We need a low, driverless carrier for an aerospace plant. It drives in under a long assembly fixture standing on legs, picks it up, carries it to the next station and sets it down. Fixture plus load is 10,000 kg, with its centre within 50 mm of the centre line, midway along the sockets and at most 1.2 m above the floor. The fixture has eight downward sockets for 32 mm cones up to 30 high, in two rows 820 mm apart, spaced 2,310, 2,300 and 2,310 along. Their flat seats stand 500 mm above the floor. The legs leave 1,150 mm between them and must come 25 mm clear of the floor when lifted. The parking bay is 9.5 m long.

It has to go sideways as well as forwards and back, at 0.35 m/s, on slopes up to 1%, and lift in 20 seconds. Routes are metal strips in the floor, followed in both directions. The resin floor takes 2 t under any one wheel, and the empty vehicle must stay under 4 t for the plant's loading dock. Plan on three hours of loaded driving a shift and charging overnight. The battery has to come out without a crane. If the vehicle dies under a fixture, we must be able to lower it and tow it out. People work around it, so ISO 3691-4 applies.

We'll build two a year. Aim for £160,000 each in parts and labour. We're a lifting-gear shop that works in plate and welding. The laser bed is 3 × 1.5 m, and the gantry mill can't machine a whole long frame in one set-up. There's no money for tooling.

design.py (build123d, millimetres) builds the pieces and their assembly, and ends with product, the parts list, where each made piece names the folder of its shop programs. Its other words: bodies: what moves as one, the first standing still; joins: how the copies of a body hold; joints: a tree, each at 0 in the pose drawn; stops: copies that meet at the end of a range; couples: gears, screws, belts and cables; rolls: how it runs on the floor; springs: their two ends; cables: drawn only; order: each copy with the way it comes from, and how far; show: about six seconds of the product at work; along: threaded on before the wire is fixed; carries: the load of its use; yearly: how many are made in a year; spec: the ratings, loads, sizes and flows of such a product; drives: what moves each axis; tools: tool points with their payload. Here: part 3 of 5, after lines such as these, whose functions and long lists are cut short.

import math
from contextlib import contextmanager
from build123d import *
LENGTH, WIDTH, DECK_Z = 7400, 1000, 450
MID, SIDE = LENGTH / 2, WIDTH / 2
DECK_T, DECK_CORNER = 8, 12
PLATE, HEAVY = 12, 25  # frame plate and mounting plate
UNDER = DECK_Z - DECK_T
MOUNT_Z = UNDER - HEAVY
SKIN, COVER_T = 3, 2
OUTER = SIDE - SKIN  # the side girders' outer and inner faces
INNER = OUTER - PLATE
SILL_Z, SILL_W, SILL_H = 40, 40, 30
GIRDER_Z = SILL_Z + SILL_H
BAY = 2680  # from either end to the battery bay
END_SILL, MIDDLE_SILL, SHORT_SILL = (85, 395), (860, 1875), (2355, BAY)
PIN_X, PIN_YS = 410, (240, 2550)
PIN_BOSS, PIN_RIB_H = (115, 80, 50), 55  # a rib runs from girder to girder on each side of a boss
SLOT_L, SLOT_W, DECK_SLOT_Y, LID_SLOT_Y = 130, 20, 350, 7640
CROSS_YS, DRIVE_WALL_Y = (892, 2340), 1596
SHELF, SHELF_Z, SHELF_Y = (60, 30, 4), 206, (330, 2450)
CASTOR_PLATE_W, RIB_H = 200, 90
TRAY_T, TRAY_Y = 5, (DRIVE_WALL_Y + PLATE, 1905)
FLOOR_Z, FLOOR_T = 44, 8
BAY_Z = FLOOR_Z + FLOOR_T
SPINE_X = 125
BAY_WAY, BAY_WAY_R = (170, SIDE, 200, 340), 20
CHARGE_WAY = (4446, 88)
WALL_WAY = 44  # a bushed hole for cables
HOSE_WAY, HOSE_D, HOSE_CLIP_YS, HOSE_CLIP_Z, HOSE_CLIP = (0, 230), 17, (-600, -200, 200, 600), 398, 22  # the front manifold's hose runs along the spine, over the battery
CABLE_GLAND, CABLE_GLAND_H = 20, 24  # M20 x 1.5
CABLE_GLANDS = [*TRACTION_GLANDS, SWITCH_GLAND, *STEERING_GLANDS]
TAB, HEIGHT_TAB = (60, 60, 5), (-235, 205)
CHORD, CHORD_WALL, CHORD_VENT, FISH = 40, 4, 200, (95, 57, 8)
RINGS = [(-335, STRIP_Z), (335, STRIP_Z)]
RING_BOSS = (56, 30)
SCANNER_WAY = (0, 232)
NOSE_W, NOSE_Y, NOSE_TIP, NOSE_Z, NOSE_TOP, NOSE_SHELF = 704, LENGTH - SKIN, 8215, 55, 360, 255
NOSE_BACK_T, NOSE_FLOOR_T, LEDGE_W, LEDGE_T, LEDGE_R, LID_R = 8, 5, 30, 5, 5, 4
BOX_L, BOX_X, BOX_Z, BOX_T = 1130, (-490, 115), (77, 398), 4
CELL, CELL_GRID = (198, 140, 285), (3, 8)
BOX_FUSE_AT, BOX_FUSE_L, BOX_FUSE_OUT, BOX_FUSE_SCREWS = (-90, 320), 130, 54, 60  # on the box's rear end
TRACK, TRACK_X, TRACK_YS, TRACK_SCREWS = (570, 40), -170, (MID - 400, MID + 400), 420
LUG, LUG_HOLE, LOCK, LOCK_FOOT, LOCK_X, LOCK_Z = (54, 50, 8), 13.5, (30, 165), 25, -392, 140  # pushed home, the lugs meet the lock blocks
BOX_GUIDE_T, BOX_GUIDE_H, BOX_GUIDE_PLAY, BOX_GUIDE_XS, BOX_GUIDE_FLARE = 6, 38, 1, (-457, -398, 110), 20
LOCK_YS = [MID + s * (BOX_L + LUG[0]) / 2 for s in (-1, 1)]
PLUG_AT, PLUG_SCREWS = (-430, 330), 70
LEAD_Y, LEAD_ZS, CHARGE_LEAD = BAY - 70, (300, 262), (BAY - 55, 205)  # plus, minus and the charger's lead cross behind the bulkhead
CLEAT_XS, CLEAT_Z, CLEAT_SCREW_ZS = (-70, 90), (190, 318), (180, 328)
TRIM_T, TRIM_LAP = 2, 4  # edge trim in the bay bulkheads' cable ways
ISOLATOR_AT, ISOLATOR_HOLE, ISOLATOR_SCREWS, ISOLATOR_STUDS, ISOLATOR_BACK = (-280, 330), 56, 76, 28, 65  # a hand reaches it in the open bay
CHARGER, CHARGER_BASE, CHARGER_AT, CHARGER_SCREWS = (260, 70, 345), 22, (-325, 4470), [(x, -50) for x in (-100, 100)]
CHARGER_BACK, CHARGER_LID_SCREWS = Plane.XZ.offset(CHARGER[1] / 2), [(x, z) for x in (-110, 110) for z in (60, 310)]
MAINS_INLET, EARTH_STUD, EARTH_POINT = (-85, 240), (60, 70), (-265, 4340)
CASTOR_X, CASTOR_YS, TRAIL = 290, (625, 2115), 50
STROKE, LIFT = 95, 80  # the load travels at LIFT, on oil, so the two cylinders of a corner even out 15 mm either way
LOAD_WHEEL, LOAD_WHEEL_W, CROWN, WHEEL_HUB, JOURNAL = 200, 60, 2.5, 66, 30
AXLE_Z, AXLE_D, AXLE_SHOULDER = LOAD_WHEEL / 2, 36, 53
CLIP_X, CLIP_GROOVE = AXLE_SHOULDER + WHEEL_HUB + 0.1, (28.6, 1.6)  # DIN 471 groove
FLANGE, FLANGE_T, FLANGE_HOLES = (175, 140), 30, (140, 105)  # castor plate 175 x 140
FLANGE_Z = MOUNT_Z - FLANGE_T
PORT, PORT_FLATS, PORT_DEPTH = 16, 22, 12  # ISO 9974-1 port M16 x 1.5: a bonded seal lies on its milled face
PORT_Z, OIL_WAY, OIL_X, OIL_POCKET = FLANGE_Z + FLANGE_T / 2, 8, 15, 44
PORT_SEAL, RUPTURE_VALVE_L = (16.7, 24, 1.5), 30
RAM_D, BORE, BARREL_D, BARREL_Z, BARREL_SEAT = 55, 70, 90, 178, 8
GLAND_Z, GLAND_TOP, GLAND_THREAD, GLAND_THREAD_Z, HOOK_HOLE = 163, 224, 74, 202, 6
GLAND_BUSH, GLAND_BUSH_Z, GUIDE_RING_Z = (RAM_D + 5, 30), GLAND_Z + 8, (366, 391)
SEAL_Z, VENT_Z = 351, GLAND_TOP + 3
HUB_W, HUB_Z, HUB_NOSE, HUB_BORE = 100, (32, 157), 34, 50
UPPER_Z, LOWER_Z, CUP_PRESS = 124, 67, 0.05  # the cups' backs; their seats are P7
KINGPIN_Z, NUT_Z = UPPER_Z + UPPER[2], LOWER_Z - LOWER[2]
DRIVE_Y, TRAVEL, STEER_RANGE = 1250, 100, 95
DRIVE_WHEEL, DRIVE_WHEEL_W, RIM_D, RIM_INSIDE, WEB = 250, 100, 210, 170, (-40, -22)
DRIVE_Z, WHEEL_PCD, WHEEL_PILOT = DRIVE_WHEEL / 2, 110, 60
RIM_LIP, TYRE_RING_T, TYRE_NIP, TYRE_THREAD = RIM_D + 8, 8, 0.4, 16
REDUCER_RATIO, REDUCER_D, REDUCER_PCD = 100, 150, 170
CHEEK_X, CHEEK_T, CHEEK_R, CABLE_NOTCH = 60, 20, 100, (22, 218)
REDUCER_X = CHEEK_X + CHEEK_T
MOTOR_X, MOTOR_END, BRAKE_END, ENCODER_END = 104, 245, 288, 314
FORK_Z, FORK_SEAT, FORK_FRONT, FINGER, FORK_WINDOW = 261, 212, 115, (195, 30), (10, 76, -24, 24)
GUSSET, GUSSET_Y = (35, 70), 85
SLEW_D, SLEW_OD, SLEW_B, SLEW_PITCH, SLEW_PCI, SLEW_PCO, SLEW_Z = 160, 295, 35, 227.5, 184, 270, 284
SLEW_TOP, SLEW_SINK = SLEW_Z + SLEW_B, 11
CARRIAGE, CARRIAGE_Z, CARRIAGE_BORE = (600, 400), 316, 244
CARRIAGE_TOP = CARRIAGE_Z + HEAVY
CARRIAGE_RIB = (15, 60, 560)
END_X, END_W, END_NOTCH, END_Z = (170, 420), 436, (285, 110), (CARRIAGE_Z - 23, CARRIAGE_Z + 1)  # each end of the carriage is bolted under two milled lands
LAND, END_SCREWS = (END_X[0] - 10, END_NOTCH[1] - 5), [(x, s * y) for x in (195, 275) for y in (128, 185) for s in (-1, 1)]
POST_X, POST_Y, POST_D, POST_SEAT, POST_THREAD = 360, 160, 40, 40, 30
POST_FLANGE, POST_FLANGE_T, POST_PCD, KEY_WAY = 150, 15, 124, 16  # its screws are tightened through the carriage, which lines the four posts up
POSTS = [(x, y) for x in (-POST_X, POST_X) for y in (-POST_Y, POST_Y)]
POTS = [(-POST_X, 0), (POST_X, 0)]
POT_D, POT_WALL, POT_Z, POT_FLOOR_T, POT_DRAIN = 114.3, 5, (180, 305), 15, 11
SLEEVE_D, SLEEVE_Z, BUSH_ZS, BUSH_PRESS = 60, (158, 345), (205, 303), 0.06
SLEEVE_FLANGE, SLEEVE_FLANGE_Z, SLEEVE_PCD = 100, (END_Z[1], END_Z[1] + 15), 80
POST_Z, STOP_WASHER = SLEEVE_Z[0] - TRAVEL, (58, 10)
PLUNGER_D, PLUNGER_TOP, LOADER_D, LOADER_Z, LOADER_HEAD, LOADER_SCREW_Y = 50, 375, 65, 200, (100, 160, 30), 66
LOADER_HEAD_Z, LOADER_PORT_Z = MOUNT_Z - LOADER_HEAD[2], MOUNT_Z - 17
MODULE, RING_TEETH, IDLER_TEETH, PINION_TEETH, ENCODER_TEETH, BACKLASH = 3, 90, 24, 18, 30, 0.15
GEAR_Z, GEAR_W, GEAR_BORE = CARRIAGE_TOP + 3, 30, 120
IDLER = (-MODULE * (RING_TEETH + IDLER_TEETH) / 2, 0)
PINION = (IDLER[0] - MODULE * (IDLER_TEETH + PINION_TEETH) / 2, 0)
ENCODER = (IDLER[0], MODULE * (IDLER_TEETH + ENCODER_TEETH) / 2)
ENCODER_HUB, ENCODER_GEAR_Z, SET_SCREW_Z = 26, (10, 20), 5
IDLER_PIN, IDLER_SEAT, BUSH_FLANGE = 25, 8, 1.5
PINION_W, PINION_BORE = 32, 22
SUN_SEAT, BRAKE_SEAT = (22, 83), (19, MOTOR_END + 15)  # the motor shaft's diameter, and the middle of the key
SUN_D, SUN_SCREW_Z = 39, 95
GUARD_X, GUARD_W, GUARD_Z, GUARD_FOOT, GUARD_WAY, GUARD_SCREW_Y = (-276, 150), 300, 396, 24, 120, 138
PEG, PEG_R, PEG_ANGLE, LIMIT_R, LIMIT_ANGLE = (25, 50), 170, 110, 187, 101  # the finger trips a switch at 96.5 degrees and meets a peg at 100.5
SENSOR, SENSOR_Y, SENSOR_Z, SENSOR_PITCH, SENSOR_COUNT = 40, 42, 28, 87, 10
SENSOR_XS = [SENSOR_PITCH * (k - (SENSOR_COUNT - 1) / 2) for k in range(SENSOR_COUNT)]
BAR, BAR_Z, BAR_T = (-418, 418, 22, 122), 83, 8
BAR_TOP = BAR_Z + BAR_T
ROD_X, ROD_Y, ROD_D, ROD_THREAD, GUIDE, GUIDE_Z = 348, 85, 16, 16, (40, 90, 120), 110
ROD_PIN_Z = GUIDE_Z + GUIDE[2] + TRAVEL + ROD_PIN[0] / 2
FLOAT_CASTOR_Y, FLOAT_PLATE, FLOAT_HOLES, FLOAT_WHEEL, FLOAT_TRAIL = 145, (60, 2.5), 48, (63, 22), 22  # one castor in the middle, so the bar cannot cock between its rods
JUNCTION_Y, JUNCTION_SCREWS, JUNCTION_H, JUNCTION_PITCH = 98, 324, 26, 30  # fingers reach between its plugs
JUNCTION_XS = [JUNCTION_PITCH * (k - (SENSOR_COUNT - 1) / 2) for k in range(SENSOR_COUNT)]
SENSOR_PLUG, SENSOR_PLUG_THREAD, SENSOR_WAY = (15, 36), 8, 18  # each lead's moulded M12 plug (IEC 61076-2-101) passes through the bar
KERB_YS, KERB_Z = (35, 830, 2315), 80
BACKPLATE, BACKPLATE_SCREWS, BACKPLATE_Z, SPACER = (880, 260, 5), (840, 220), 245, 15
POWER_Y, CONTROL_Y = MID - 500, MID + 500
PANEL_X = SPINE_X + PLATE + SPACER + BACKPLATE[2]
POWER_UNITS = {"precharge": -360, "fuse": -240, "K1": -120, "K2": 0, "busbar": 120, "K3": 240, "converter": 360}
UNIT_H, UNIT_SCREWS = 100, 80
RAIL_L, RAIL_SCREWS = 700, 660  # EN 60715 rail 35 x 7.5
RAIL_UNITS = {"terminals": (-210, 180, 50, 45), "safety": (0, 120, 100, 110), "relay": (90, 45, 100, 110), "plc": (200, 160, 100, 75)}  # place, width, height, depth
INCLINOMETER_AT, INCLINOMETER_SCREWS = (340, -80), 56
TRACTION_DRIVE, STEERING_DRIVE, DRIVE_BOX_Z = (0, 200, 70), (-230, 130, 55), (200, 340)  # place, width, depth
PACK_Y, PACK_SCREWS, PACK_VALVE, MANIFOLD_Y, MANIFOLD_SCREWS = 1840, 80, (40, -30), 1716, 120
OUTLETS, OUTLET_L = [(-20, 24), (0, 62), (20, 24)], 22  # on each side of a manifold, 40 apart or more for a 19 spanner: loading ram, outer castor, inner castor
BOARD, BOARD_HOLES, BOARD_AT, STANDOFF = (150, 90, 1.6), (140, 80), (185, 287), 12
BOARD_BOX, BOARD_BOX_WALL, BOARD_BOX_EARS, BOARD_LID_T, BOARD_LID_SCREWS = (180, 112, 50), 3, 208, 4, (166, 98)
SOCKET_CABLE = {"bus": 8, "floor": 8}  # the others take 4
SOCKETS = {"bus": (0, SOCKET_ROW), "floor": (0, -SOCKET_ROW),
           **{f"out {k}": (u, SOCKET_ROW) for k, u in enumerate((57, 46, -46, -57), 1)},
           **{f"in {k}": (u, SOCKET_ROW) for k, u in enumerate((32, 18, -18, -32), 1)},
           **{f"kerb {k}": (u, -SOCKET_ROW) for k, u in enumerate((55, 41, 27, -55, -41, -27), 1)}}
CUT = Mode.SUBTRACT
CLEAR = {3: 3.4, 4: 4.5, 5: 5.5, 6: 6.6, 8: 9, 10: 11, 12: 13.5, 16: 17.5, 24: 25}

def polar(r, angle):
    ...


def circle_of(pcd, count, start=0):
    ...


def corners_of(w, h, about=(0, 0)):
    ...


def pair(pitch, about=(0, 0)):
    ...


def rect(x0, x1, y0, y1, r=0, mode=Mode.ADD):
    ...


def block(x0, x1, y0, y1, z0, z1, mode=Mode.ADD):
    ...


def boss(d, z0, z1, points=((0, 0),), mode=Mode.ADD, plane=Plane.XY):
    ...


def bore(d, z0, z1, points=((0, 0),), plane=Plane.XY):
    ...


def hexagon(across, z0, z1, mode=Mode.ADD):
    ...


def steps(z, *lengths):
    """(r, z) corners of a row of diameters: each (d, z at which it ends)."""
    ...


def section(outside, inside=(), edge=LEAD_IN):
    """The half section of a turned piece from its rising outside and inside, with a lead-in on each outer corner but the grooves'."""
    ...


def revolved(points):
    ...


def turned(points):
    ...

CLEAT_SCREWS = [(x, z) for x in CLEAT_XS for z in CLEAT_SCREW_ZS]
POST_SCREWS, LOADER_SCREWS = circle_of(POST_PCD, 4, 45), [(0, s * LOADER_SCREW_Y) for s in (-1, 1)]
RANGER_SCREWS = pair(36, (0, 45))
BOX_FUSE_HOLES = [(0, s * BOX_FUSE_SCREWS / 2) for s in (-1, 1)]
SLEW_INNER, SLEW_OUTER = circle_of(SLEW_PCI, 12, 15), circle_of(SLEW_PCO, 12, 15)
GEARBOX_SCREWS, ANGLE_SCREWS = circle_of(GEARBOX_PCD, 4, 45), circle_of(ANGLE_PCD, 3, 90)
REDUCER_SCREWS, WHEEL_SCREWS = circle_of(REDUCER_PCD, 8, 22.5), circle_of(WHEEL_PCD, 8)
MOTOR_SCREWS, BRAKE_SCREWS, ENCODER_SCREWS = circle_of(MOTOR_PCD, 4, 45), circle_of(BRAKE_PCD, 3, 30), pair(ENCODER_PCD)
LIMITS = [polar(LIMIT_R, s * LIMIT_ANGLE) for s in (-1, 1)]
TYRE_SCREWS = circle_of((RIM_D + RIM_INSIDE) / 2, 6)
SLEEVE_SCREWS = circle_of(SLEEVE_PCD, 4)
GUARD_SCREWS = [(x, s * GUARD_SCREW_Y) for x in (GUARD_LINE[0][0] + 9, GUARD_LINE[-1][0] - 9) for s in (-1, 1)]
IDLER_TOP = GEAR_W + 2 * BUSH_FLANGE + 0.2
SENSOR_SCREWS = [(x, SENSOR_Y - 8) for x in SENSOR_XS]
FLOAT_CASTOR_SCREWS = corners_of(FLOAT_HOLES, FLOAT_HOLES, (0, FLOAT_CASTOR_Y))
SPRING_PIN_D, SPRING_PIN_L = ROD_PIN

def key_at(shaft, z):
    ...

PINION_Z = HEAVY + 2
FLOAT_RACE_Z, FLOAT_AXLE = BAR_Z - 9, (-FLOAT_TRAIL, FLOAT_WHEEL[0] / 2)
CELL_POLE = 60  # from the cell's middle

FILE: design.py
def make_battery_cell():
    with BuildPart() as cell:
        block(-CELL[0] / 2, CELL[0] / 2, -CELL[1] / 2 + 0.2, CELL[1] / 2 - 0.2, 0, CELL[2])
        chamfer(cell.edges().group_by(Axis.Z)[0], 3)
        boss(24, CELL[2], CELL[2] + 24, pair(2 * CELL_POLE))  # poles, under the insulating caps of their screwed connectors
        boss(34, CELL[2], CELL[2] + 10)  # relief valve
    return cell.part


def make_grommet():
    return turned(section(steps(-2, (22, 0), (20, BOX_T), (26, BOX_T + 2)), steps(-2, (14, BOX_T + 2))))


def make_guard_grommet():
    return turned(section(steps(-2, (GUARD_WAY + 2, 0), (GUARD_WAY, COVER_T), (GUARD_WAY + 8, COVER_T + 2)), steps(-2, (GUARD_WAY - 8, COVER_T + 2))))


def make_wall_bush():
    return turned(section(steps(-PLATE, (WALL_WAY + 0.8, 0), (WALL_WAY + 6, 2)), steps(-PLATE, (WALL_WAY - 6, 2))))


def make_edge_trim():
    """It lines the three cut edges of a bay bulkhead's cable way, and stops short of the girder's weld."""
    x0, x1, z0, z1 = BAY_WAY
    with BuildPart() as trim:
        for low, high, lap in ((-TRIM_T, 0, TRIM_LAP), (0, PLATE, 0), (PLATE, PLATE + TRIM_T, TRIM_LAP)):
            with BuildSketch(Plane.XY.offset(low)):
                rect(x0 - lap, x1 + lap, z0 - lap, z1 + lap, BAY_WAY_R + lap)
                rect(x0 + TRIM_T, x1 - TRIM_T, z0 + TRIM_T, z1 - TRIM_T, BAY_WAY_R - TRIM_T, CUT)
                rect(INNER - 10, x1 + 20, 0, DECK_Z, 0, CUT)
            extrude(amount=high - low)
    return trim.part


def make_cable_cleat():
    wall = BAY - PLATE
    with BuildPart() as cleat:
        block(-12, 12, CLEAT_SCREW_ZS[0] - 8, CLEAT_SCREW_ZS[1] + 8, 0, 4)
        block(-12, 12, *CLEAT_Z, 4, wall - LEAD_Y + 14)
        bore(14.2, -12, 12, [(z, wall - LEAD_Y) for z in LEAD_ZS], Plane.YZ)  # its cap closes on the leads
        bore(9.2, -12, 12, [(CHARGE_LEAD[1], wall - CHARGE_LEAD[0])], Plane.YZ)
        bore(CLEAR[6], 0, 4, [(0, z) for z in CLEAT_SCREW_ZS])
    return cleat.part


def make_cable_gland():
    with BuildPart() as gland:
        boss(CABLE_GLAND, -7, 0)
        hexagon(24, 0, 6)
        boss(23, 6, CABLE_GLAND_H)
        fillet(gland.edges().group_by(Axis.Z)[-1], 4)
        hexagon(24, 7, 15)
        bore(13, -7, CABLE_GLAND_H)  # the seal closes on the cable
    return gland.part


def make_hose_clip():
    eye = [(HOSE_CLIP, HOSE_D / 2 + 1.2)]
    with BuildPart() as clip:
        block(-7.5, 7.5, -8, HOSE_CLIP, 0, 1.5)
        with BuildSketch(Plane.YZ):
            with Locations(*eye):
                Circle(HOSE_D / 2 + 1.1)
        extrude(amount=7.5, both=True)
        bore(HOSE_D + 0.2, -8, 8, eye, Plane.YZ)
        bore(CLEAR[6], 0, 1.5)
    return clip.part


def make_earth_lug():
    with BuildPart() as lug:
        boss(12, 0, 1.5)
        block(-3, 3, 0, 14, 0, 1.5)
        boss(6, -20, -10, [(0, 3.2)], plane=Plane.XZ)
        bore(6.4, 0, 1.5)
    return lug.part


def make_roller_track():
    high = BOX_Z[0] - BAY_Z
    with BuildPart() as track:
        block(-TRACK[0] / 2, TRACK[0] / 2, -TRACK[1] / 2, TRACK[1] / 2, 0, high - 4)
        block(-TRACK[0], TRACK[0], 3 - TRACK[1] / 2, TRACK[1] / 2 - 3, 3, high, CUT)
        boss(20, 2 - TRACK[1] / 2, TRACK[1] / 2 - 2, [(60 * k, high - 10) for k in range(-4, 5)], plane=Plane.XZ)
        bore(CLEAR[6], 0, 3, pair(TRACK_SCREWS))
    return track.part


def make_hand_screw():
    with BuildPart() as knob:
        revolve(revolved(section(steps(-25, (10, 0), (20, 16), (44, 30)), edge=1)), Axis.Z)
        bore(14, 16, 30, circle_of(50, 6))
    return knob.part


def make_charger_case():
    w, d, h = CHARGER
    with BuildPart() as case:
        block(-w / 2, w / 2, -d / 2, CHARGER_BASE - d / 2, 0, h)
        block(-w / 2 + 10, w / 2 - 10, CHARGER_SCREWS[0][1] - 12, d / 2, 0, 3)
        bore(CLEAR[6], 0, 3, CHARGER_SCREWS)
        bore(CLEAR[4], -CHARGER_BASE, 0, CHARGER_LID_SCREWS, CHARGER_BACK)
        boss(10, 0, 10, [EARTH_STUD], plane=CHARGER_BACK)
        with BuildSketch(CHARGER_BACK):
            with Locations(MAINS_INLET):
                RectangleRounded(29, 21, 3)  # IEC 60320 C20 inlet
        extrude(amount=-18, mode=CUT)
        for z in range(60, h - 40, 30):  # vents
            block(-w / 2, 2 - w / 2, 5 - d / 2, CHARGER_BASE - d / 2 - 5, z, z + 8, CUT)
    return case.part


def make_charger_cover():
    w, d, h = CHARGER
    with BuildPart() as cover:
        block(-w / 2, w / 2, CHARGER_BASE - d / 2, d / 2, 20, h)
        fillet(cover.edges().group_by(Axis.Y)[-1], 10)
        bore(4, -CHARGER_BASE - 12, -CHARGER_BASE, CHARGER_LID_SCREWS, CHARGER_BACK)
    return cover.part

def make_battery_plug():
    with BuildPart() as plug:
        block(-45, 45, -30, 30, 0, 4)
        block(-27, 27, -28, 28, 4, 70)
        block(-27, 27, -55, -28, 35, 55)  # grip
        fillet(plug.edges().filter_by(Axis.Z), 3)
        bore(CLEAR[6], 0, 4, pair(PLUG_SCREWS))
    return plug.part


def panel_unit(w, d):
    """A case on a foot with two screw holes, and a terminal at its top and bottom."""
    block(-UNIT_SCREWS / 2 - 8, UNIT_SCREWS / 2 + 8, -15, 15, 0, 4)
    block(-w / 2, w / 2, 10 - UNIT_H / 2, UNIT_H / 2 - 10, 0, d)
    boss(20, -UNIT_H / 2, UNIT_H / 2, [(0, 25)], plane=Plane.XZ)
    bore(CLEAR[5], 0, 4, pair(UNIT_SCREWS))


def make_isolator():
    with BuildPart() as switch:
        block(-ISOLATOR_SCREWS / 2 - 8, ISOLATOR_SCREWS / 2 + 8, -34, 34, 0, 4)
        fillet(switch.edges().filter_by(Axis.Z), 6)
        boss(ISOLATOR_HOLE - 2, 20 - ISOLATOR_BACK, 0)
        boss(14, -ISOLATOR_BACK, 0, pair(ISOLATOR_STUDS))
        boss(44, 4, 18)
        block(-6, 6, -28, 28, 18, 40)  # the handle turns, and takes a padlock
        bore(CLEAR[6], 0, 4, pair(ISOLATOR_SCREWS))
    return switch.part


def make_precharge_unit():
    with BuildPart() as unit:
        panel_unit(60, 45)
        block(-15, 15, -25, 25, 45, 85)
    return unit.part


def make_main_fuse():
    with BuildPart() as unit:
        panel_unit(44, 45)
        block(-14, 14, -28, 28, 45, 55)
    return unit.part


def make_battery_fuse():
    half = BOX_FUSE_L / 2
    with BuildPart() as holder:
        block(-15, 15, -BOX_FUSE_SCREWS / 2 - 8, BOX_FUSE_SCREWS / 2 + 8, 0, 4)
        block(10 - half, half - 10, -20, 20, 0, BOX_FUSE_OUT + 18)
        fillet(holder.edges().group_by(Axis.Z)[-1], 4)
        boss(22, -half, half, [(0, BOX_FUSE_OUT)], plane=Plane.YZ)  # shrouded terminals
        bore(CLEAR[5], 0, 4, BOX_FUSE_HOLES)
    return holder.part


def make_contactor():
    with BuildPart() as unit:
        panel_unit(60, 45)
        boss(54, 45, 85)
    return unit.part


def make_busbar_block():
    with BuildPart() as unit:
        panel_unit(66, 50)
        boss(14, 50, 56, corners_of(36, 50) + pair(36))
    return unit.part


def make_converter():
    with BuildPart() as unit:
        panel_unit(66, 110)
        for k in range(-3, 4):
            block(9 * k - 2.5, 9 * k + 2.5, -UNIT_H, UNIT_H, 90, 110, CUT)
    return unit.part


def make_mounting_rail():
    with BuildPart() as rail:
        block(-RAIL_L / 2, RAIL_L / 2, -13.5, 13.5, 0, 7.5)
        block(-RAIL_L / 2, RAIL_L / 2, -17.5, 17.5, 6.5, 7.5)
        block(-RAIL_L, RAIL_L, -12.5, 12.5, 1, 8, CUT)
        bore(CLEAR[5], 0, 1, pair(RAIL_SCREWS))
    return rail.part


def rail_unit(name, slices):
    _, w, h, d = RAIL_UNITS[name]
    with BuildPart() as unit:
        block(-w / 2, w / 2, -h / 2, h / 2, 4, d)
        block(-w, w, -17.5, 17.5, 6.4, 7.5, CUT)  # the foot clips over the rail's flanges
        block(-w, w, -16.8, 16.8, 0, 7.5, CUT)
        for s in (-1, 1):
            block(-w, w, s * h * 0.36, s * h, d - 10, d, CUT)
        for k in range(1, slices):
            block(w * (k / slices - 0.5) - 0.5, w * (k / slices - 0.5) + 0.5, -h, h, d - 2, d, CUT)
    return unit.part


def make_vehicle_plc():
    return rail_unit("plc", 4)


def make_safety_controller():
    return rail_unit("safety", 5)


def make_valve_relay():
    return rail_unit("relay", 2)


def make_inclinometer():
    with BuildPart() as sensor:
        block(-INCLINOMETER_SCREWS / 2 - 7, INCLINOMETER_SCREWS / 2 + 7, -12, 12, 0, 4)
        block(-20, 20, -22, 22, 0, 24)
        bore(CLEAR[5], 0, 4, pair(INCLINOMETER_SCREWS))
    return sensor.part


def make_board_box():
    """It opens toward the bulkhead, at z = 0; each cable comes in through a membrane opposite its socket."""
    (w, h, depth), wall, posts = BOARD_BOX, BOARD_BOX_WALL, corners_of(*BOARD_LID_SCREWS)
    with BuildPart() as box:
        block(-w / 2, w / 2, -h / 2, h / 2, 0, depth)
        fillet(box.edges().filter_by(Axis.Z), 5)
        block(-BOARD_BOX_EARS / 2 - 8, BOARD_BOX_EARS / 2 + 8, -15, 15, 0, 4)
        block(wall - w / 2, w / 2 - wall, wall - h / 2, h / 2 - wall, 0, depth - wall, CUT)
        boss(11, 0, depth - wall, posts)
        bore(4, 0, 12, posts)
        bore(CLEAR[5], 0, 4, pair(BOARD_BOX_EARS))
        for name, point in SOCKETS.items():
            bore(SOCKET_CABLE.get(name, 4) + 0.5, depth - wall, depth, [point])
    return box.part


def make_board_box_lid():
    w, h, _ = BOARD_BOX
    with BuildPart() as lid:
        block(-w / 2, w / 2, -h / 2, h / 2, -BOARD_LID_T, 0)
        fillet(lid.edges().filter_by(Axis.Z), 5)
        boss(9, -9, 0, corners_of(*BOARD_HOLES))
        bore(3, -7, 0, corners_of(*BOARD_HOLES))
        bore(CLEAR[4], -BOARD_LID_T, 0, corners_of(*BOARD_LID_SCREWS))
    return lid.part


def make_terminal_row():
    return rail_unit("terminals", 18)


def drive_box(_, w, d):
    half = (DRIVE_BOX_Z[1] - DRIVE_BOX_Z[0]) / 2
    with BuildPart() as box:
        block(-w / 2 - 16, w / 2 + 16, -half, half, 0, 5)
        block(-w / 2, w / 2, -half, half, 5, d)
        for k in range(1, int(w / 14)):
            block(14 * k - w / 2 - 3, 14 * k - w / 2 + 3, -half + 20, half - 20, d - 10, d, CUT)
        bore(CLEAR[6], 0, 5, pair(w + 16))
    return box.part


def make_traction_drive():
    return drive_box(*TRACTION_DRIVE)


def make_steering_drive():
    return drive_box(*STEERING_DRIVE)


def make_radio_receiver():
    with BuildPart() as radio:
        block(-80, 80, -20, 20, 0, 4)
        block(-60, 60, -80, 80, 0, 55)
        bore(CLEAR[5], 0, 4, pair(140))
    return radio.part


JUNCTION_PORTS = [(x, 0) for x in JUNCTION_XS]


def make_junction_box():
    with BuildPart() as box:
        block(-JUNCTION_SCREWS / 2 - 8, JUNCTION_SCREWS / 2 + 8, -15, 15, 0, 4)
        block(10 - JUNCTION_SCREWS / 2, JUNCTION_SCREWS / 2 - 10, -18, 18, 0, JUNCTION_H)
        bore(12, JUNCTION_H - SENSOR_PLUG_THREAD - 2, JUNCTION_H, JUNCTION_PORTS)
        bore(CLEAR[5], 0, 4, pair(JUNCTION_SCREWS))
    return box.part


def make_sensor_plug():
    d, h = SENSOR_PLUG
    return turned(section(steps(-SENSOR_PLUG_THREAD, (12, 0), (d, 10), (d - 2, h - 10), (8, h))))


PACK_H, MANIFOLD, COIL_H = 150, (160, 72, 82), 48


def make_power_pack():
    with BuildPart() as pack:
        block(-55, 55, -60, 60, 0, PACK_H)
        boss(116, 55, 250, [(0, 80)], plane=Plane.YZ)  # motor
        boss(150, -390, -55, [(0, 80)], plane=Plane.YZ)  # tank
        fillet(pack.edges().filter_by(GeomType.CIRCLE).group_by(Axis.X)[0], 15)
        boss(36, 140, 180, [(-250, 0)])  # filler
        boss(28, PACK_H, PACK_H + 50, [PACK_VALVE])  # lowering valve
        bore(10, 0, 22, pair(PACK_SCREWS))
    return pack.part


def make_valve_manifold():
    w, d, h = MANIFOLD
    with BuildPart() as valves:
        block(-w / 2, w / 2, -d / 2, d / 2, 0, h)
        boss(PORT, -w / 2 - OUTLET_L, w / 2 + OUTLET_L, OUTLETS, plane=Plane.YZ)
        with BuildSketch(Plane.YZ):
            with Locations(*OUTLETS):
                RegularPolygon(PORT_FLATS / 2, 6, major_radius=False)
        extrude(amount=w / 2 + 8, both=True)
        boss(36, h, h + COIL_H, pair(100))  # coils
        boss(14, h, h + 30, pair(40, (0, 18)))  # pressure sensors
        boss(20, h, h + 14)
        bore(8, 0, 18, pair(MANIFOLD_SCREWS))
    return valves.part


# ======== Layout: where each copy lies, what carries it, and the order of assembly
# The screws of castors and drive modules, the cylinder glands and the guide posts go in with threadlocker
# Idler bushes, lip seals and wipers are sold oversize for their seats; they are drawn as pressed in

PLACES, BODIES, JOINS, JOINTS, ORDER = {}, {}, [], [], []
COUPLES, DRIVES, SPRINGS, STOPS, WHEELS = [], [], [], [], []
OPEN = [ORDER]
UP, DOWN, RIGHT, LEFT, AHEAD, ASTERN = (0, 0, 1), (0, 0, -1), (1, 0, 0), (-1, 0, 0), (0, 1, 0), (0, -1, 0)
HERE, TURNED_ROUND = Location(), Pos(0, LENGTH, 0) * Rot(0, 0, 180)
ENDS = {"rear": HERE, "front": TURNED_ROUND}
OVER = Rot(180, 0, 0)
NOSE = Pos(0, NOSE_Y, 0)


def both(*places):
    return [end * at for end in ENDS.values() for at in places]


def along(x):
    return Plane.YZ.offset(x).location


def across(y):
    return Plane.XZ.offset(-y).location


def facing(point, normal, up=UP):
    return Plane(point, Vector(up).cross(Vector(normal)), normal).location


def spread(at, points, z=0):
    return [at * Pos(x, y, z) for x, y in points]


def way_of(at, way=UP):
    return [round(v, 4) for v in (at * Pos(*way)).position - at.position]


def add(piece, places, body="frame"):
    known = PLACES.setdefault(piece, [])
    names = [f"{piece}-{len(known) + k + 1}" for k in range(len(places))]
    known += places
    BODIES.setdefault(body, []).extend(names)
    return names


def put(names, way, travel=None, **more):
    OPEN[-1].append({"put": names, **({"from": way, "travel": travel} if travel else {"path": way}), **more})


def fit(piece, places, way, travel=None, body="frame"):
    put(names := add(piece, places, body), way, travel)
    return names


def fit_unit(parts, at, way, travel=None):
    put(names := [add(piece, [at], body)[0] for piece, body in parts], way, travel)
    return names


def screws(piece, places, body="frame", then=()):
    length = int(piece.rpartition("x")[2]) + 5
    if then:
        return fit(piece, places, [way_of(places[0], (0, 0, length)), *then], body=body)
    return fit(piece, places, way_of(places[0]), length, body)


def join(kind, names, *others):
    JOINS.extend([name, other, kind] for name in names for other in others)


@contextmanager
def bench(name, way, travel=None, **more):
    OPEN.append([])
    yield
    done = OPEN.pop()
    OPEN[-1].append({"group": name, "steps": done})
    put(["@" + name], way, travel, **more)


def joint(name, kind, on, moves, at, axis, **more):
    JOINTS.append({"name": name, "type": kind, "on": on, "moves": moves, "at": list(at.position), "axis": list(axis), **more})


def weld_frame():
    """All seams are MAG fillets; the deck's butt seams are ground flush."""
    centre = fit("Centre deck", [Pos(0, BAY, UNDER)], DOWN, 20)
    decks = [fit(f"{end.title()} deck", [at * Pos(0, 0, UNDER)], DOWN, 20)[0] for end, at in ENDS.items()]
    join("weld", decks, *centre)
    bay_walls, sills = [], []
    for (end, at), deck in zip(ENDS.items(), decks):
        mirrored = lambda y, t=PLATE: across(y + t if end == "rear" else LENGTH - y)
        girders = fit("Side girder", [at * along(-OUTER), at * along(INNER)], DOWN, 450)
        join("weld", girders, deck)
        bosses, post_plates = [], []
        for girder, s, turn in zip(girders, (-1, 1), (Rot(0, 0, 180), HERE)):
            bosses.append(fit("Pin boss", [at * Pos(s * PIN_X, y, UNDER) * turn for y in PIN_YS], DOWN, 450))
            post_plates += fit("Post plate", [at * Pos(0, DRIVE_Y, MOUNT_Z) * turn], DOWN, 450)
            join("weld", bosses[-1] + post_plates[-1:], girder, deck)
        for y, row in zip(PIN_YS, zip(*bosses)):
            join("weld", fit("Pin rib", [at * across(y - PIN_BOSS[1] / 2), at * across(y + PIN_BOSS[1] / 2 + PLATE)], DOWN, 450), *row, deck, *girders)
        join("weld", fit("Sensor tab", [height_tab(end)], DOWN, 450), deck)
        for y in CASTOR_YS:
            plate = fit("Castor plate", [at * Pos(0, y, MOUNT_Z)], DOWN, 450)
            join("weld", plate, *girders)
            join("weld", fit("Castor rib", [at * across(y - CASTOR_PLATE_W / 2), at * across(y + CASTOR_PLATE_W / 2 + PLATE)], DOWN, 450), *plate, deck, *girders)
        join("weld", cross_walls := fit("Cross bulkhead", [mirrored(y) for y in CROSS_YS], DOWN, 450), deck, *girders)
        join("weld", drive_wall := fit("Drive bulkhead", [mirrored(DRIVE_WALL_Y)], DOWN, 450), deck, *girders)
        join("weld", post_plates, cross_walls[0], *drive_wall)
        shelves = [facing((-INNER, SHELF_Y[1], SHELF_Z), ASTERN), facing((INNER, SHELF_Y[0], SHELF_Z), AHEAD)]
        for shelf, girder in zip(shelves, girders):
            join("weld", fit("Cable shelf", [at * shelf], way_of(at, ASTERN), 2500), girder)
        bay_walls += fit(f"{end.title()} bay bulkhead", [mirrored(BAY - PLATE)], DOWN, 450)
        join("weld", bay_walls[-1:], deck, *girders)
        wall = fit(f"{end.title()} bulkhead", [at * across(SKIN + PLATE)], DOWN, 450)
        join("weld", wall, deck, *girders)
        join("weld", fit("Guide block", spread(at, pair(2 * ROD_X, (0, ROD_Y)), GUIDE_Z), DOWN, 200), *wall)
        if end == "rear":
            join("weld", fit("Ring boss", spread(across(SKIN + PLATE + RING_BOSS[1]), RINGS), [(0, 120, 0), (0, 0, -450)]), *wall)
            join("weld", fit("Sensor tab", [DECK_TAB], DOWN, 450), deck)
        join("weld", fit("Equipment tray", [Pos(0, 0, GIRDER_Z) if end == "rear" else TURNED_ROUND * Pos(0, 0, GIRDER_Z)], DOWN, 100), *girders, *drive_wall)
        sills.append(girders if end == "rear" else girders[::-1])
    join("weld", spine := fit("Spine", [Pos(0, MID, 0) * along(SPINE_X)], DOWN, 450), *centre, *bay_walls)
    join("weld", side := fit("Centre girder", [Pos(0, MID, 0) * along(INNER)], DOWN, 450), *centre, sills[0][1], sills[1][1])
    chord = fit("Bay chord", [facing((FISH[2] - SIDE + CHORD / 2, BAY, UNDER - CHORD / 2), AHEAD)], LEFT, 100)
    join("weld", chord, *centre)
    join("weld", fit("Fish plate", [Pos(0, y, UNDER - FISH[1]) * along(-SIDE) for y in (BAY, LENGTH - BAY - FISH[0])], LEFT, 50), *chord)
    for k, x in enumerate((-SIDE, SIDE - SILL_W)):
        rear, front = sills[0][k], sills[1][k]
        join("weld", fit("End sill", [Pos(x, END_SILL[0], SILL_Z)], DOWN, 50), rear)
        join("weld", fit("End sill", [TURNED_ROUND * Pos(-x - SILL_W, END_SILL[0], SILL_Z)], DOWN, 50), front)
        join("weld", fit("Middle sill", [Pos(x, MIDDLE_SILL[0], SILL_Z)], DOWN, 50), rear)
        join("weld", fit("Middle sill", [Pos(x, LENGTH - MIDDLE_SILL[1], SILL_Z)], DOWN, 50), front)
    join("weld", fit("Short sill", [Pos(SIDE - SILL_W, SHORT_SILL[0], SILL_Z)], DOWN, 50), sills[0][1])
    join("weld", fit("Short sill", [Pos(SIDE - SILL_W, LENGTH - BAY, SILL_Z)], DOWN, 50), sills[1][1])
    join("weld", bay_sill := fit("Bay sill", [Pos(-SIDE, SHORT_SILL[0], SILL_Z)], DOWN, 50), sills[0][0], sills[1][0])
    join("weld", floor := fit("Bay floor", [Pos(0, BAY, FLOOR_Z)], DOWN, 50), *spine, *side, *bay_sill, *bay_walls)
    guides = [Pos(0, MID, BAY_Z + BOX_GUIDE_H / 2) * turn * Pos(0, BOX_L / 2 + BOX_GUIDE_PLAY, 0) for turn in (OVER, HERE)]
    join("weld", fit("Battery guide", guides, [(0, 0, 40), (-700, 0, 0)]), *floor)  # tacked against the finished box, with shims
    locks = [facing((LOCK_X + HEAVY, LOCK_YS[0], 0), LEFT), facing((LOCK_X, LOCK_YS[1], 0), RIGHT)]
    join("weld", fit("Lock block", locks, [(0, 0, 45), (-200, 0, 0)]), *floor)


DECK_TAB = facing((15, DECK_SLOT_Y, UNDER - TAB[1]), LEFT)
LID_TAB = facing((15, LID_SLOT_Y, NOSE_Z + NOSE_FLOOR_T), LEFT)
MODULES = {"rear": Pos(0, DRIVE_Y, 0), "front": Pos(0, LENGTH - DRIVE_Y, 0)}


def height_tab(end):
    return MODULES[end] * facing((HEIGHT_TAB[0], HEIGHT_TAB[1] * way_of(ENDS[end], AHEAD)[1], UNDER), way_of(ENDS[end], ASTERN), DOWN)


def fit_distance_sensor(tab, path):
    fit("Distance sensor", [tab * Pos(0, 0, TAB[2])], path)
    screws("Cap screw M4x25", spread(tab, RANGER_SCREWS, TAB[2] + 20))


def fit_pins():
    pins = both(*[Pos(x, y, DECK_Z) for x in (-PIN_X, PIN_X) for y in PIN_YS])
    fit("Locating pin", pins, UP, 60)
    screws("Cap screw M16x40", [at * Pos(0, 0, -DECK_T - PIN_BOSS[2]) * OVER for at in pins])


def drive_box_at(end, x):
    return facing((x, *((DRIVE_WALL_Y + PLATE,) if end == "rear" else (LENGTH - DRIVE_WALL_Y - PLATE,)), sum(DRIVE_BOX_Z) / 2), way_of(ENDS[end], AHEAD))


def fit_cable_ways():
    bushes = [("Rear bulkhead-1", (SCANNER_WAY[0], SKIN + PLATE, SCANNER_WAY[1]), AHEAD), ("Front bulkhead-1", (SCANNER_WAY[0], LENGTH - SKIN - PLATE, SCANNER_WAY[1]), ASTERN),
              ("Rear bay bulkhead-1", (PLUG_AT[0], BAY - PLATE, PLUG_AT[1]), ASTERN), ("Spine-1", (SPINE_X, *CHARGE_WAY), LEFT),
              ("Rear bay bulkhead-1", (HOSE_WAY[0], BAY, HOSE_WAY[1]), AHEAD), ("Front bay bulkhead-1", (HOSE_WAY[0], LENGTH - BAY, HOSE_WAY[1]), ASTERN)]
    for wall, point, way in bushes:
        join("press", fit("Wall bush", [facing(point, way)], way, 20), wall)
    for wall, y, way in (("Rear bay bulkhead-1", BAY, ASTERN), ("Front bay bulkhead-1", LENGTH - BAY + PLATE, AHEAD)):
        join("snap", fit("Edge trim", [across(y)], way, 30), wall)
    fit("Cable cleat", [across(BAY - PLATE) * Pos(x, 0, 0) for x in CLEAT_XS], [(0, -20, 0), (0, 0, -400)])
    screws("Cap screw M6x12", spread(across(BAY - PLATE), CLEAT_SCREWS, 4), then=[(0, -100, 0), (0, 0, -400)])
    for end, at in ENDS.items():
        y, way = (at * Pos(0, DRIVE_WALL_Y, 0)).position.Y, way_of(at, ASTERN)
        fit("Cable gland", [facing((x, y, z), way) for x, z in CABLE_GLANDS], way, 15)
    clips, out = [facing((SPINE_X, MID + y, HOSE_CLIP_Z), LEFT) for y in HOSE_CLIP_YS], [(-60, 0, 0), (0, 0, -120), (-700, 0, 0)]
    fit("Hose clip", clips, out)
    screws("Button screw M6x10", [at * Pos(0, 0, 1.5) for at in clips], then=out)


def fit_equipment():
    tray = GIRDER_Z + TRAY_T
    fit("Power pack", [Pos(0, PACK_Y, tray)], [(0, 260, 0), (0, 0, -300)])
    screws("Cap screw M10x20", spread(Pos(0, PACK_Y, GIRDER_Z) * OVER, pair(PACK_SCREWS)))
    fit("Valve manifold", both(Pos(0, MANIFOLD_Y, tray)), UP, 420)
    screws("Cap screw M8x20", both(*spread(Pos(0, MANIFOLD_Y, GIRDER_Z) * OVER, pair(MANIFOLD_SCREWS))))
    for end, at in ENDS.items():
        for piece, (x, w, _) in (("Steering drive", STEERING_DRIVE), ("Traction drive", TRACTION_DRIVE)):
            hatchway = [(-x / 2, way_of(at, AHEAD)[1] * 70, 40), (0, 0, 300)]
            fit(piece, [drive_box_at(end, x)], hatchway)
            screws("Cap screw M6x16", spread(drive_box_at(end, x), pair(w + 16), 5), then=[way_of(at, (0, 70, 0)), *hatchway])
        board = at * facing((BOARD_AT[0], SKIN + PLATE, BOARD_AT[1]), AHEAD)
        fit("Board box", [board], [way_of(at, (0, 20, 0)), (0, 0, -400)])
        screws("Cap screw M5x10", spread(board, pair(BOARD_BOX_EARS), 4))
        with bench(f"{end} board", way_of(at, ASTERN), 60):
            fit("Board box lid", [board], way_of(board), 20)
            fit("Board standoff", spread(board, corners_of(*BOARD_HOLES)), way_of(board), 20)
            fit("Input board", [board * Pos(0, 0, STANDOFF)], way_of(board), 20)
            screws("Cap screw M3x6", spread(board, corners_of(*BOARD_HOLES), STANDOFF + BOARD[2]))
        screws("Cap screw M4x12", [p * OVER for p in spread(board, corners_of(*BOARD_LID_SCREWS), -BOARD_LID_T)])
        fit_distance_sensor(height_tab(end), [way_of(at, (0, -40, 0)), (0, 0, -450)])
    fit_distance_sensor(DECK_TAB, [(-40, 0, 0), (0, 0, -450)])
    for name, y in (("Power", POWER_Y), ("Control", CONTROL_Y)):
        panel = facing((PANEL_X, y, BACKPLATE_Z), RIGHT)
        fit("Spacer", spread(panel, corners_of(*BACKPLATE_SCREWS), -BACKPLATE[2] - SPACER), RIGHT, 400)
        with bench(name + " panel", RIGHT, 400):
            fit(name + " backplate", [panel * Pos(0, 0, -BACKPLATE[2])], RIGHT, 10)
            if name == "Power":
                for piece, u in zip(("Precharge unit", "Main fuse", "Contactor", "Contactor", "Busbar block", "Contactor", "Converter"), POWER_UNITS.values()):
                    fit(piece, [panel * Pos(u, 0, 0)], RIGHT, 30)
                screws("Cap screw M5x10", spread(panel, [p for u in POWER_UNITS.values() for p in pair(UNIT_SCREWS, (u, 0))], 4))
            else:
                rail = fit("Mounting rail", [panel], RIGHT, 30)
                screws("Cap screw M5x10", spread(panel, pair(RAIL_SCREWS), 1))
                for piece, (u, *_) in zip(("Terminal row", "Safety controller", "Valve relay", "Vehicle PLC"), RAIL_UNITS.values()):
                    join("snap", fit(piece, [panel * Pos(u, 0, 0)], RIGHT, 30), *rail)
                fit("Inclinometer", [panel * Pos(*INCLINOMETER_AT, 0)], RIGHT, 30)
                screws("Cap screw M5x10", spread(panel, pair(INCLINOMETER_SCREWS, INCLINOMETER_AT), 4))
        screws("Cap screw M8x30", spread(panel, corners_of(*BACKPLATE_SCREWS)))


CASTORS = [(x, y) for y in (*CASTOR_YS, *(LENGTH - y for y in CASTOR_YS[::-1])) for x in (-CASTOR_X, CASTOR_X)]


def fit_port(at):
    for piece, z in (("Bonded seal", 0), ("Rupture valve", PORT_SEAL[2]), ("Port elbow", PORT_SEAL[2] + RUPTURE_VALVE_L)):
        fit(piece, [at * Pos(0, 0, z)], way_of(at), 20)


def fit_castor(n, x, y):
    at, ram, hub = Pos(x, y, 0), f"piston {n}", f"castor {n}"
    outward = at * Rot(0, 0, 0 if x > 0 else 180)
    with bench(f"cylinder {n}", [(0, 0, -40), way_of(outward, (-50, 0, 0)), (0, 0, -450)]):
        flange = fit("Cylinder flange", [outward], DOWN, 30)
        join("weld", barrel := fit("Cylinder barrel", [outward], DOWN, 30), *flange)  # MAG, oil-tight
        with bench(f"piston set {n}", DOWN, 250):
            rod = fit("Lift piston", [at], DOWN, 30, ram)
            join("snap", fit("Piston seal", [at * Pos(0, 0, SEAL_Z)], UP, 70, ram), *rod)
            join("snap", fit("Guide ring", [at], UP, 50, ram), *rod)
        with bench(f"gland {n}", DOWN, 230):
            gland = fit("Cylinder gland", [at], DOWN, 30)
            join("press", fit("Gland bush", [at * Pos(0, 0, GLAND_BUSH_Z)], UP, 70), *gland)
            join("press", fit("Wiper", [at * Pos(0, 0, GLAND_Z)], DOWN, 20), *gland)
        fit("Breather", [outward * facing((BARREL_D / 2, 0, VENT_Z), RIGHT)], way_of(outward, RIGHT), 20)
        fit_port(outward * facing((FLANGE[0] / 2, 0, PORT_Z), RIGHT))
    screws("Cap screw M12x45", spread(at * Pos(0, 0, FLANGE_Z) * OVER, corners_of(*FLANGE_HOLES)))
    upper, lower = at * Pos(0, 0, UPPER_Z), at * Pos(0, 0, LOWER_Z) * OVER
    with bench(f"wheel set {n}", DOWN, 170):
        body = fit("Castor hub", [at], UP, 30, hub)
        axis = at * facing((0, -TRAIL, AXLE_Z), RIGHT)
        join("press", axle := fit("Castor axle", [axis], RIGHT, 190, hub), *body)
        upper_cup, _ = fit_unit([("Upper cup", hub), ("Upper cone", ram)], upper, UP, 50)
        lower_cup, _ = fit_unit([("Lower cup", hub), ("Lower cone", ram)], lower, DOWN, 50)
        join("press", [upper_cup, lower_cup] + fit("Hub seal", [at * Pos(0, 0, HUB_Z[1] - 8)], UP, 20, hub), *body)
        for side, turn in (("right", HERE), ("left", Rot(0, 180, 0))):
            wheel, hub_face = f"wheel {n} {side}", axis * turn * Pos(0, 0, AXLE_SHOULDER)
            tread, *_ = fit_unit([(piece, wheel) for piece in ("Load wheel tread", "Load wheel centre", "Load wheel bearings")], hub_face, way_of(hub_face), 80)
            join("snap", fit("Circlip", [axis * turn * Pos(0, 0, CLIP_X + 0.05)], way_of(hub_face), 10, hub), *axle)
            joint(wheel, "hinge", hub, wheel, hub_face * Pos(0, 0, WHEEL_HUB / 2), RIGHT)
            WHEELS.append([wheel, tread])
    fit("Kingpin nut", [at * Pos(0, 0, NUT_Z - 7)], DOWN, 30, ram)
    join("press", fit("Hub cap", [at * Pos(0, 0, HUB_Z[0])], DOWN, 20, hub), *body)
    joint(f"lift {n}", "slide", "frame", ram, at * Pos(0, 0, GLAND_TOP), DOWN, range=[0, STROKE], after={"rear suspension": STROKE})
    joint(f"swivel {n}", "hinge", ram, hub, at * Pos(0, 0, AXLE_Z), UP)
    STOPS.extend({"joint": f"lift {n}", "at": z, "between": rod + other} for z, other in ((0, flange), (STROKE, gland)))
    DRIVES.append({"joint": f"lift {n}", "by": barrel + rod, "rated": 18500, "peak": 20200, "speed": 5, "brake": True})  # 70 mm at 55 and 60 bar, less 12.5% for guides and seal; the brake is the load-holding and rupture valves

def fit_drive_module(end):
    at = MODULES[end]
    carriage, fork, wheel, rotor, idler, pinion, encoder = (f"{end} {part}" for part in ("carriage", "fork", "drive wheel", "rotor", "idler", "pinion", "encoder"))
    axle, posts, top = at * facing((0, 0, DRIVE_Z), RIGHT), spread(at, POSTS), at * Pos(0, 0, CARRIAGE_TOP)
    at_idler, at_pinion, at_encoder = (at * Pos(*p, CARRIAGE_Z) for p in (IDLER, PINION, ENCODER))
    fit("Post socket", posts, DOWN, 60)
    screws("Cap screw M12x30", [p * OVER for post in posts for p in spread(post, POST_SCREWS, MOUNT_Z - POST_FLANGE_T)])
    rods = fit("Guide post", posts, DOWN, 80)
    buffers = fit("Buffer", spread(at, POSTS, SLEEVE_Z[1]), DOWN, 380)
    JOINS.extend([buffer, rod, "press"] for buffer, rod in zip(buffers, rods))
    sides = [at * Rot(0, 0, 180), at]
    loaders = [side * Pos(*POTS[1], 0) for side in sides]
    rams = []
    for k, loader in enumerate(loaders, 1):
        with bench(f"{end} loading ram {k}", [(0, 0, -40), way_of(loader, (-70, 0, 0)), (0, 0, -450)]):
            rams.append(fit_unit([("Loading ram body", "frame"), ("Loading ram plunger", carriage), ("Loading ram foot", carriage)], loader, UP, 20))
            fit_port(loader * facing((LOADER_HEAD[0] / 2, 0, LOADER_PORT_Z), RIGHT))
        screws("Cap screw M12x45", [p * OVER for p in spread(loader, LOADER_SCREWS, LOADER_HEAD_Z)])
    coils = fit("Drive spring", spread(at, POTS, POT_Z[0]), DOWN, 400)
    with bench(f"{end} module", DOWN, 450):
        with bench(carriage, UP, 30):
            plate = fit("Carriage plate", [at], UP, 30, carriage)
            ribs = fit("Carriage rib", [top * across(y + CARRIAGE_RIB[0] / 2) for y in (-POST_Y, POST_Y)], UP, 80, carriage)
            pegs = fit("Stop peg", spread(at, [polar(PEG_R, s * PEG_ANGLE) for s in (-1, 1)], CARRIAGE_Z - PEG[1]), DOWN, 30, carriage)
            join("weld", ribs + pegs, *plate)  # MAG
        floors = []
        for k, (side, loader) in enumerate(zip(sides, loaders), 1):
            with bench(f"{carriage} end {k}", DOWN, 30):
                yoke = fit("Carriage end", [side], UP, 30, carriage)
                pot = fit("Spring pot", [loader * Pos(0, 0, POT_Z[0])], DOWN, 30, carriage)
                floors += fit("Pot floor", [loader * Pos(0, 0, POT_Z[0] - POT_FLOOR_T)], DOWN, 30, carriage)
                join("weld", yoke + floors[-1:], *pot)  # MAG
            screws("Cap screw M12x40", [p * OVER for p in spread(side, END_SCREWS, END_Z[0])], carriage)
        sleeves = fit("Guide sleeve", posts, UP, 190, carriage)
        screws("Cap screw M10x30", [p for post in posts for p in spread(post, SLEEVE_SCREWS, SLEEVE_FLANGE_Z[1])], carriage)
        for z, way in zip(BUSH_ZS, (DOWN, UP)):
            JOINS.extend([bush, sleeve, "press"] for bush, sleeve in zip(fit("Post bush", spread(at, POSTS, z), way, 120, carriage), sleeves))
        fit_unit([("Slewing outer ring", carriage), ("Slewing inner ring", fork)], at * Pos(0, 0, SLEW_Z), DOWN, 80)
        screws("Cap screw M10x45", [p * OVER for p in spread(at, SLEW_OUTER, SLEW_Z + SLEW_SINK)], carriage)
        with bench(f"{end} traction unit", DOWN, 100):
            crown = fit("Fork top", [at], UP, 30, fork)
            join("weld", cheek := fit("Fork cheek", [axle * Pos(0, 0, CHEEK_X)], DOWN, 30, fork), *crown)  # MAG
            gussets = [at * Pos(REDUCER_X, 0, FORK_Z) * across(y) for y in (-GUSSET_Y, GUSSET_Y + PLATE)]
            join("weld", fit("Fork gusset", gussets, RIGHT, 60, fork), *crown, *cheek)
            _, output, sun = fit_unit([("Reducer housing", fork), ("Reducer output", wheel), ("Reducer sun", rotor)], axle, RIGHT, 150)
            screws("Cap screw M10x30", spread(axle, REDUCER_SCREWS, REDUCER_X + 12), fork)
            with bench(wheel, LEFT, 180):
                rim = fit("Wheel rim", [axle], LEFT, 30, wheel)
                join("press", tyre := fit("Drive tyre", [axle], LEFT, 120, wheel), *rim)
                fit("Tyre ring", [clamp := axle * Pos(0, 0, -DRIVE_WHEEL_W / 2 - TYRE_RING_T)], LEFT, 20, wheel)
                screws("Cap screw M8x20", [p * OVER for p in spread(clamp, TYRE_SCREWS)], wheel)
            screws("Cap screw M10x30", [p * OVER for p in spread(axle, WHEEL_SCREWS, WEB[0])], wheel)
            with bench(f"{end} motor", RIGHT, 60):
                motor = fit_unit([("Traction stator", fork), ("Traction rotor", rotor)], axle, RIGHT, 20)
                fit("Motor key", [axle * key_at(*keyed) for keyed in (SUN_SEAT, BRAKE_SEAT)], way_of(axle, RIGHT), 100, rotor)
            fit("Set screw M4x8", [axle * facing((0.01 - SUN_SEAT[0] / 2 - 8, 0, SUN_SCREW_Z), LEFT)], way_of(axle, LEFT), 120, rotor)
            screws("Cap screw M8x25", spread(axle, MOTOR_SCREWS, MOTOR_X + 12), fork)
            fit_unit([("Brake body", fork), ("Brake disc", rotor)], axle, RIGHT, 80)
            screws("Cap screw M5x55", spread(axle, BRAKE_SCREWS, BRAKE_END), fork)
            _, code = fit_unit([("Motor encoder case", fork), ("Motor encoder disc", rotor)], axle, RIGHT, 40)
            screws("Cap screw M3x10", spread(axle, ENCODER_SCREWS, BRAKE_END + 2), fork)
            join("press", [code], motor[1])  # the encoder's own collar clamps it to the shaft
        big = fit("Ring gear", [at], UP, 100, fork)
        screws("Cap screw M10x110", spread(at, SLEW_INNER, GEAR_Z + GEAR_W), fork)
        plugs_inward = at_pinion * Rot(0, 0, 180 * (end == "front"))
        put(gear_motor := add("Steering motor case", [plugs_inward], carriage) + add("Steering motor output", [at_pinion], pinion), DOWN, 90)
        screws("Cap screw M6x35", spread(at_pinion, GEARBOX_SCREWS, HEAVY), carriage)
        fit("Pinion key", [at_pinion * key_at(PINION_BORE, PINION_Z + PINION_W / 2)], RIGHT, 15, pinion)
        small = fit("Steering pinion", [at_pinion * Pos(0, 0, PINION_Z)], UP, 70, pinion)
        fit("Pinion washer", [at_pinion * Pos(0, 0, PINION_Z + PINION_W)], UP, 20, pinion)
        screws("Cap screw M6x16", [at_pinion * Pos(0, 0, PINION_Z + PINION_W + 3)], pinion)
        idler_seat = at_idler * Pos(0, 0, HEAVY)
        with bench(idler, UP, 70):
            middle = fit("Idler gear", [idler_seat * Pos(0, 0, BUSH_FLANGE) * Rot(0, 0, 180 / IDLER_TEETH)], UP, 40, idler)
            join("press", fit("Idler bush", [idler_seat], DOWN, 20, idler) + fit("Idler bush", [idler_seat * Pos(0, 0, GEAR_W + 2 * BUSH_FLANGE) * OVER], UP, 20, idler), *middle)
        fit("Idler pin", [idler_seat], UP, 70, carriage)
        screws("Cap screw M12x60", [idler_seat * Pos(0, 0, IDLER_TOP + 6)], carriage)
        fit_unit([("Angle encoder case", carriage), ("Angle encoder shaft", encoder)], at_encoder, DOWN, 70)
        screws("Cap screw M4x30", spread(at_encoder, ANGLE_SCREWS, HEAVY), carriage)
        with bench(encoder, UP, 60):
            reader = fit("Encoder gear", [hub := at_encoder * Pos(0, 0, HEAVY + 3) * Rot(0, 0, 90)], UP, 20, encoder)
            fit("Set screw M4x8", [grub := hub * facing((ENCODER_HUB / 2, 0, SET_SCREW_Z), RIGHT)], way_of(grub), 50, encoder)
        with bench(f"{end} guard", UP, 90):
            guard = fit("Gear guard", [at], UP, 20, carriage)
            join("snap", fit("Guard grommet", [at * Pos(0, 0, GUARD_Z)], UP, 20, carriage), *guard)
        screws("Cap screw M6x12", spread(top, GUARD_SCREWS, COVER_T), carriage)
        fit("Limit switch", spread(at, LIMITS), UP, 90, carriage)
        fit("Switch nut", spread(top, LIMITS), UP, 30, carriage)
        fit("Switch nut", spread(at, LIMITS, CARRIAGE_Z - 6), DOWN, 40, carriage)
    for (_, plunger, foot), floor in zip(rams, floors):
        JOINS.extend([[foot, floor, "rests"], [plunger, foot, "rests"]])  # the oil keeps both down
    washers = fit("Stop washer", spread(at, POSTS, POST_Z - STOP_WASHER[1]), DOWN, 30)
    screws("Hexagon bolt M16x35", [p * OVER for p in spread(at, POSTS, POST_Z - STOP_WASHER[1])])
    # The rear carriage keeps its height while the body rises, so the tree of joints starts there; both modules slide on the frame alike
    suspension = dict(range=[0, TRAVEL], holds_by=[coils[0], floors[0]])  # springs and loading rams press the wheel on the floor, and the floor sets the joint
    if end == "rear":
        joint("rear suspension", "slide", carriage, "frame", posts[0] * Pos(0, 0, BUSH_ZS[1]), UP, **suspension)
    else:
        joint("front suspension", "slide", "frame", carriage, posts[0] * Pos(0, 0, BUSH_ZS[1]), DOWN, after={"rear suspension": TRAVEL}, **suspension)
    STOPS.extend({"joint": f"{end} suspension", "at": z, "between": [sleeves[0], other[0]]} for z, other in ((0, buffers), (TRAVEL, washers)))
    SPRINGS.extend({"copy": coil, "from": [carriage, list((p * Pos(0, 0, POT_Z[0])).position)], "to": ["frame", list((p * Pos(0, 0, LOADER_HEAD_Z)).position)]} for coil, p in zip(coils, loaders))
    steering, traction = f"{end} steering", f"{end} traction"
    joint(steering, "hinge", carriage, fork, at * Pos(0, 0, SLEW_Z + SLEW_B / 2), UP, range=[-STEER_RANGE, STEER_RANGE])
    joint(traction, "hinge", fork, wheel, axle, RIGHT)
    joint(rotor, "hinge", fork, rotor, axle * Pos(0, 0, (MOTOR_X + MOTOR_END) / 2), RIGHT)
    for body, place, z in ((idler, at_idler, HEAVY + GEAR_W / 2), (pinion, at_pinion, 0), (encoder, at_encoder, 0)):
        joint(body, "hinge", carriage, body, place * Pos(0, 0, z), UP)
    COUPLES.extend([{"follows": rotor, "drive": traction, "ratio": REDUCER_RATIO, "between": [sun, output], "unit": True},
                    {"follows": idler, "drive": steering, "ratio": -RING_TEETH / IDLER_TEETH, "between": middle + big},
                    {"follows": pinion, "drive": idler, "ratio": -IDLER_TEETH / PINION_TEETH, "between": small + middle},
                    {"follows": encoder, "drive": idler, "ratio": -IDLER_TEETH / ENCODER_TEETH, "between": reader + middle}])
    DRIVES.extend([{"joint": traction, "by": motor, "rated": 430, "peak": 1000, "speed": 180, "brake": True},  # 4.8 and 11.2 N m x 100 x 0.9
                   {"joint": steering, "by": gear_motor, "rated": 400, "peak": 700, "speed": 20, "brake": True}])  # the gearbox's 150 N m x 5 x 0.94 at most
    WHEELS.append([traction, *tyre])


def fit_sensor_float(end):
    at, body = ENDS[end], f"{end} float"
    rods, below = pair(2 * ROD_X, (0, ROD_Y)), [way_of(at, (0, 60, 0)), (0, 0, -400)]
    blocks = [f"Guide block-{k + 2 * (end == 'front')}" for k in (1, 2)]
    for z, path in ((GUIDE_Z, [(0, 0, -80)]), (GUIDE_Z + GUIDE[2] - 20, [(0, 0, 25), *below])):
        JOINS.extend([bush, guide, "press"] for bush, guide in zip(fit("Float bush", spread(at, rods, z), path), blocks))
    castor, swivel, wheel = Pos((at * Pos(0, FLOAT_CASTOR_Y, 0)).position), f"{body} swivel", f"{body} wheel"
    with bench(body, DOWN, 360):
        fit("Sensor bar", [at * Pos(0, 0, BAR_Z)], UP, 20, body)
        fit("Floor sensor", spread(at, [(x, SENSOR_Y) for x in SENSOR_XS]), DOWN, 20, body)
        screws("Cap screw M8x20", spread(at, SENSOR_SCREWS, BAR_TOP), body)
        fit("Junction box", [at * Pos(0, JUNCTION_Y, BAR_TOP)], UP, 30, body)
        screws("Cap screw M5x10", spread(at, pair(JUNCTION_SCREWS, (0, JUNCTION_Y)), BAR_TOP + 4), body)
        fit("Sensor plug", spread(at * Pos(0, JUNCTION_Y, 0), JUNCTION_PORTS, BAR_TOP + JUNCTION_H), UP, 20, body)
        *_, tread = fit_unit([("Float castor plate", body), ("Float castor fork", swivel), ("Float castor wheel", wheel)], castor, DOWN, 30)
        screws("Cap screw M6x10", [p * OVER for p in spread(at, FLOAT_CASTOR_SCREWS, BAR_Z - FLOAT_PLATE[1])], body)
        shafts = fit("Float rod", spread(at, rods), UP, 30, body)
        screws("Cap screw M8x20", [p * OVER for p in spread(at, rods, BAR_Z)], body)  # tightened with the rods in their guides
    pins = fit("Spring pin", [p * Rot(0, 90, 0) * Pos(0, 0, SPRING_PIN_L / 2) for p in spread(at, rods, ROD_PIN_Z)], [(30, 0, 0), *below], body=body)
    JOINS.extend([pin, shaft, "press"] for pin, shaft in zip(pins, shafts))
    # Nothing holds the bar: it stands on the floor on its castor while the body rises
    joint(body, "slide", "frame", body, at * Pos(*rods[0], GUIDE_Z + GUIDE[2] / 2), DOWN, range=[BAR_TOP - GUIDE_Z, TRAVEL], after={"rear suspension": TRAVEL}, holds_by="load")
    joint(swivel, "hinge", body, swivel, castor * Pos(0, 0, FLOAT_RACE_Z), UP)
    joint(wheel, "hinge", swivel, wheel, castor * Pos(0, *FLOAT_AXLE), RIGHT)
    WHEELS.append([wheel, tread])
    STOPS.append({"joint": body, "at": TRAVEL, "between": [pins[0], blocks[0]]})
    for s in (-1, 1):
        places = [at * facing((s * INNER, y, KERB_Z), (-s, 0, 0)) for y in KERB_YS]
        fit("Kerb sensor", places, [way_of(places[0], (0, 0, 10)), (0, 0, -100)])
        screws("Cap screw M5x30", [p * Pos(0, 0, 20) for p in places])


def fit_control(parts, at, then, contacts=None):
    neck, path = fit_unit(parts, at, way_of(at), 60)[0], [way_of(at, (0, 0, -50)), *then]
    fit("Panel nut", [at], path)
    if contacts:
        join("snap", fit(contacts, [at], path), neck)


def fit_emergency_stop(end, at, then):
    fit_control([("Stop body", "frame"), ("Stop head", f"{end} stop")], at, then, "Stop contacts")
    joint(f"{end} stop", "slide", "frame", f"{end} stop", at, way_of(at, DOWN), range=[0, 5])  # it latches in, and a twist lets it out


def fit_beacons(places, wall, then):
    for at in places:
        fit_unit([("Beacon base", "frame"), ("Beacon lens", "frame")], at, way_of(at), 40)
    fit("Beacon nut", [at * Pos(0, 0, -wall - 8) for at in places], [way_of(places[0], (0, 0, -30)), *then])


def fit_scanner(at, path):
    fit_unit([(piece, "frame") for piece in ("Scanner housing", "Scanner optics", "Scanner display")], at, path)
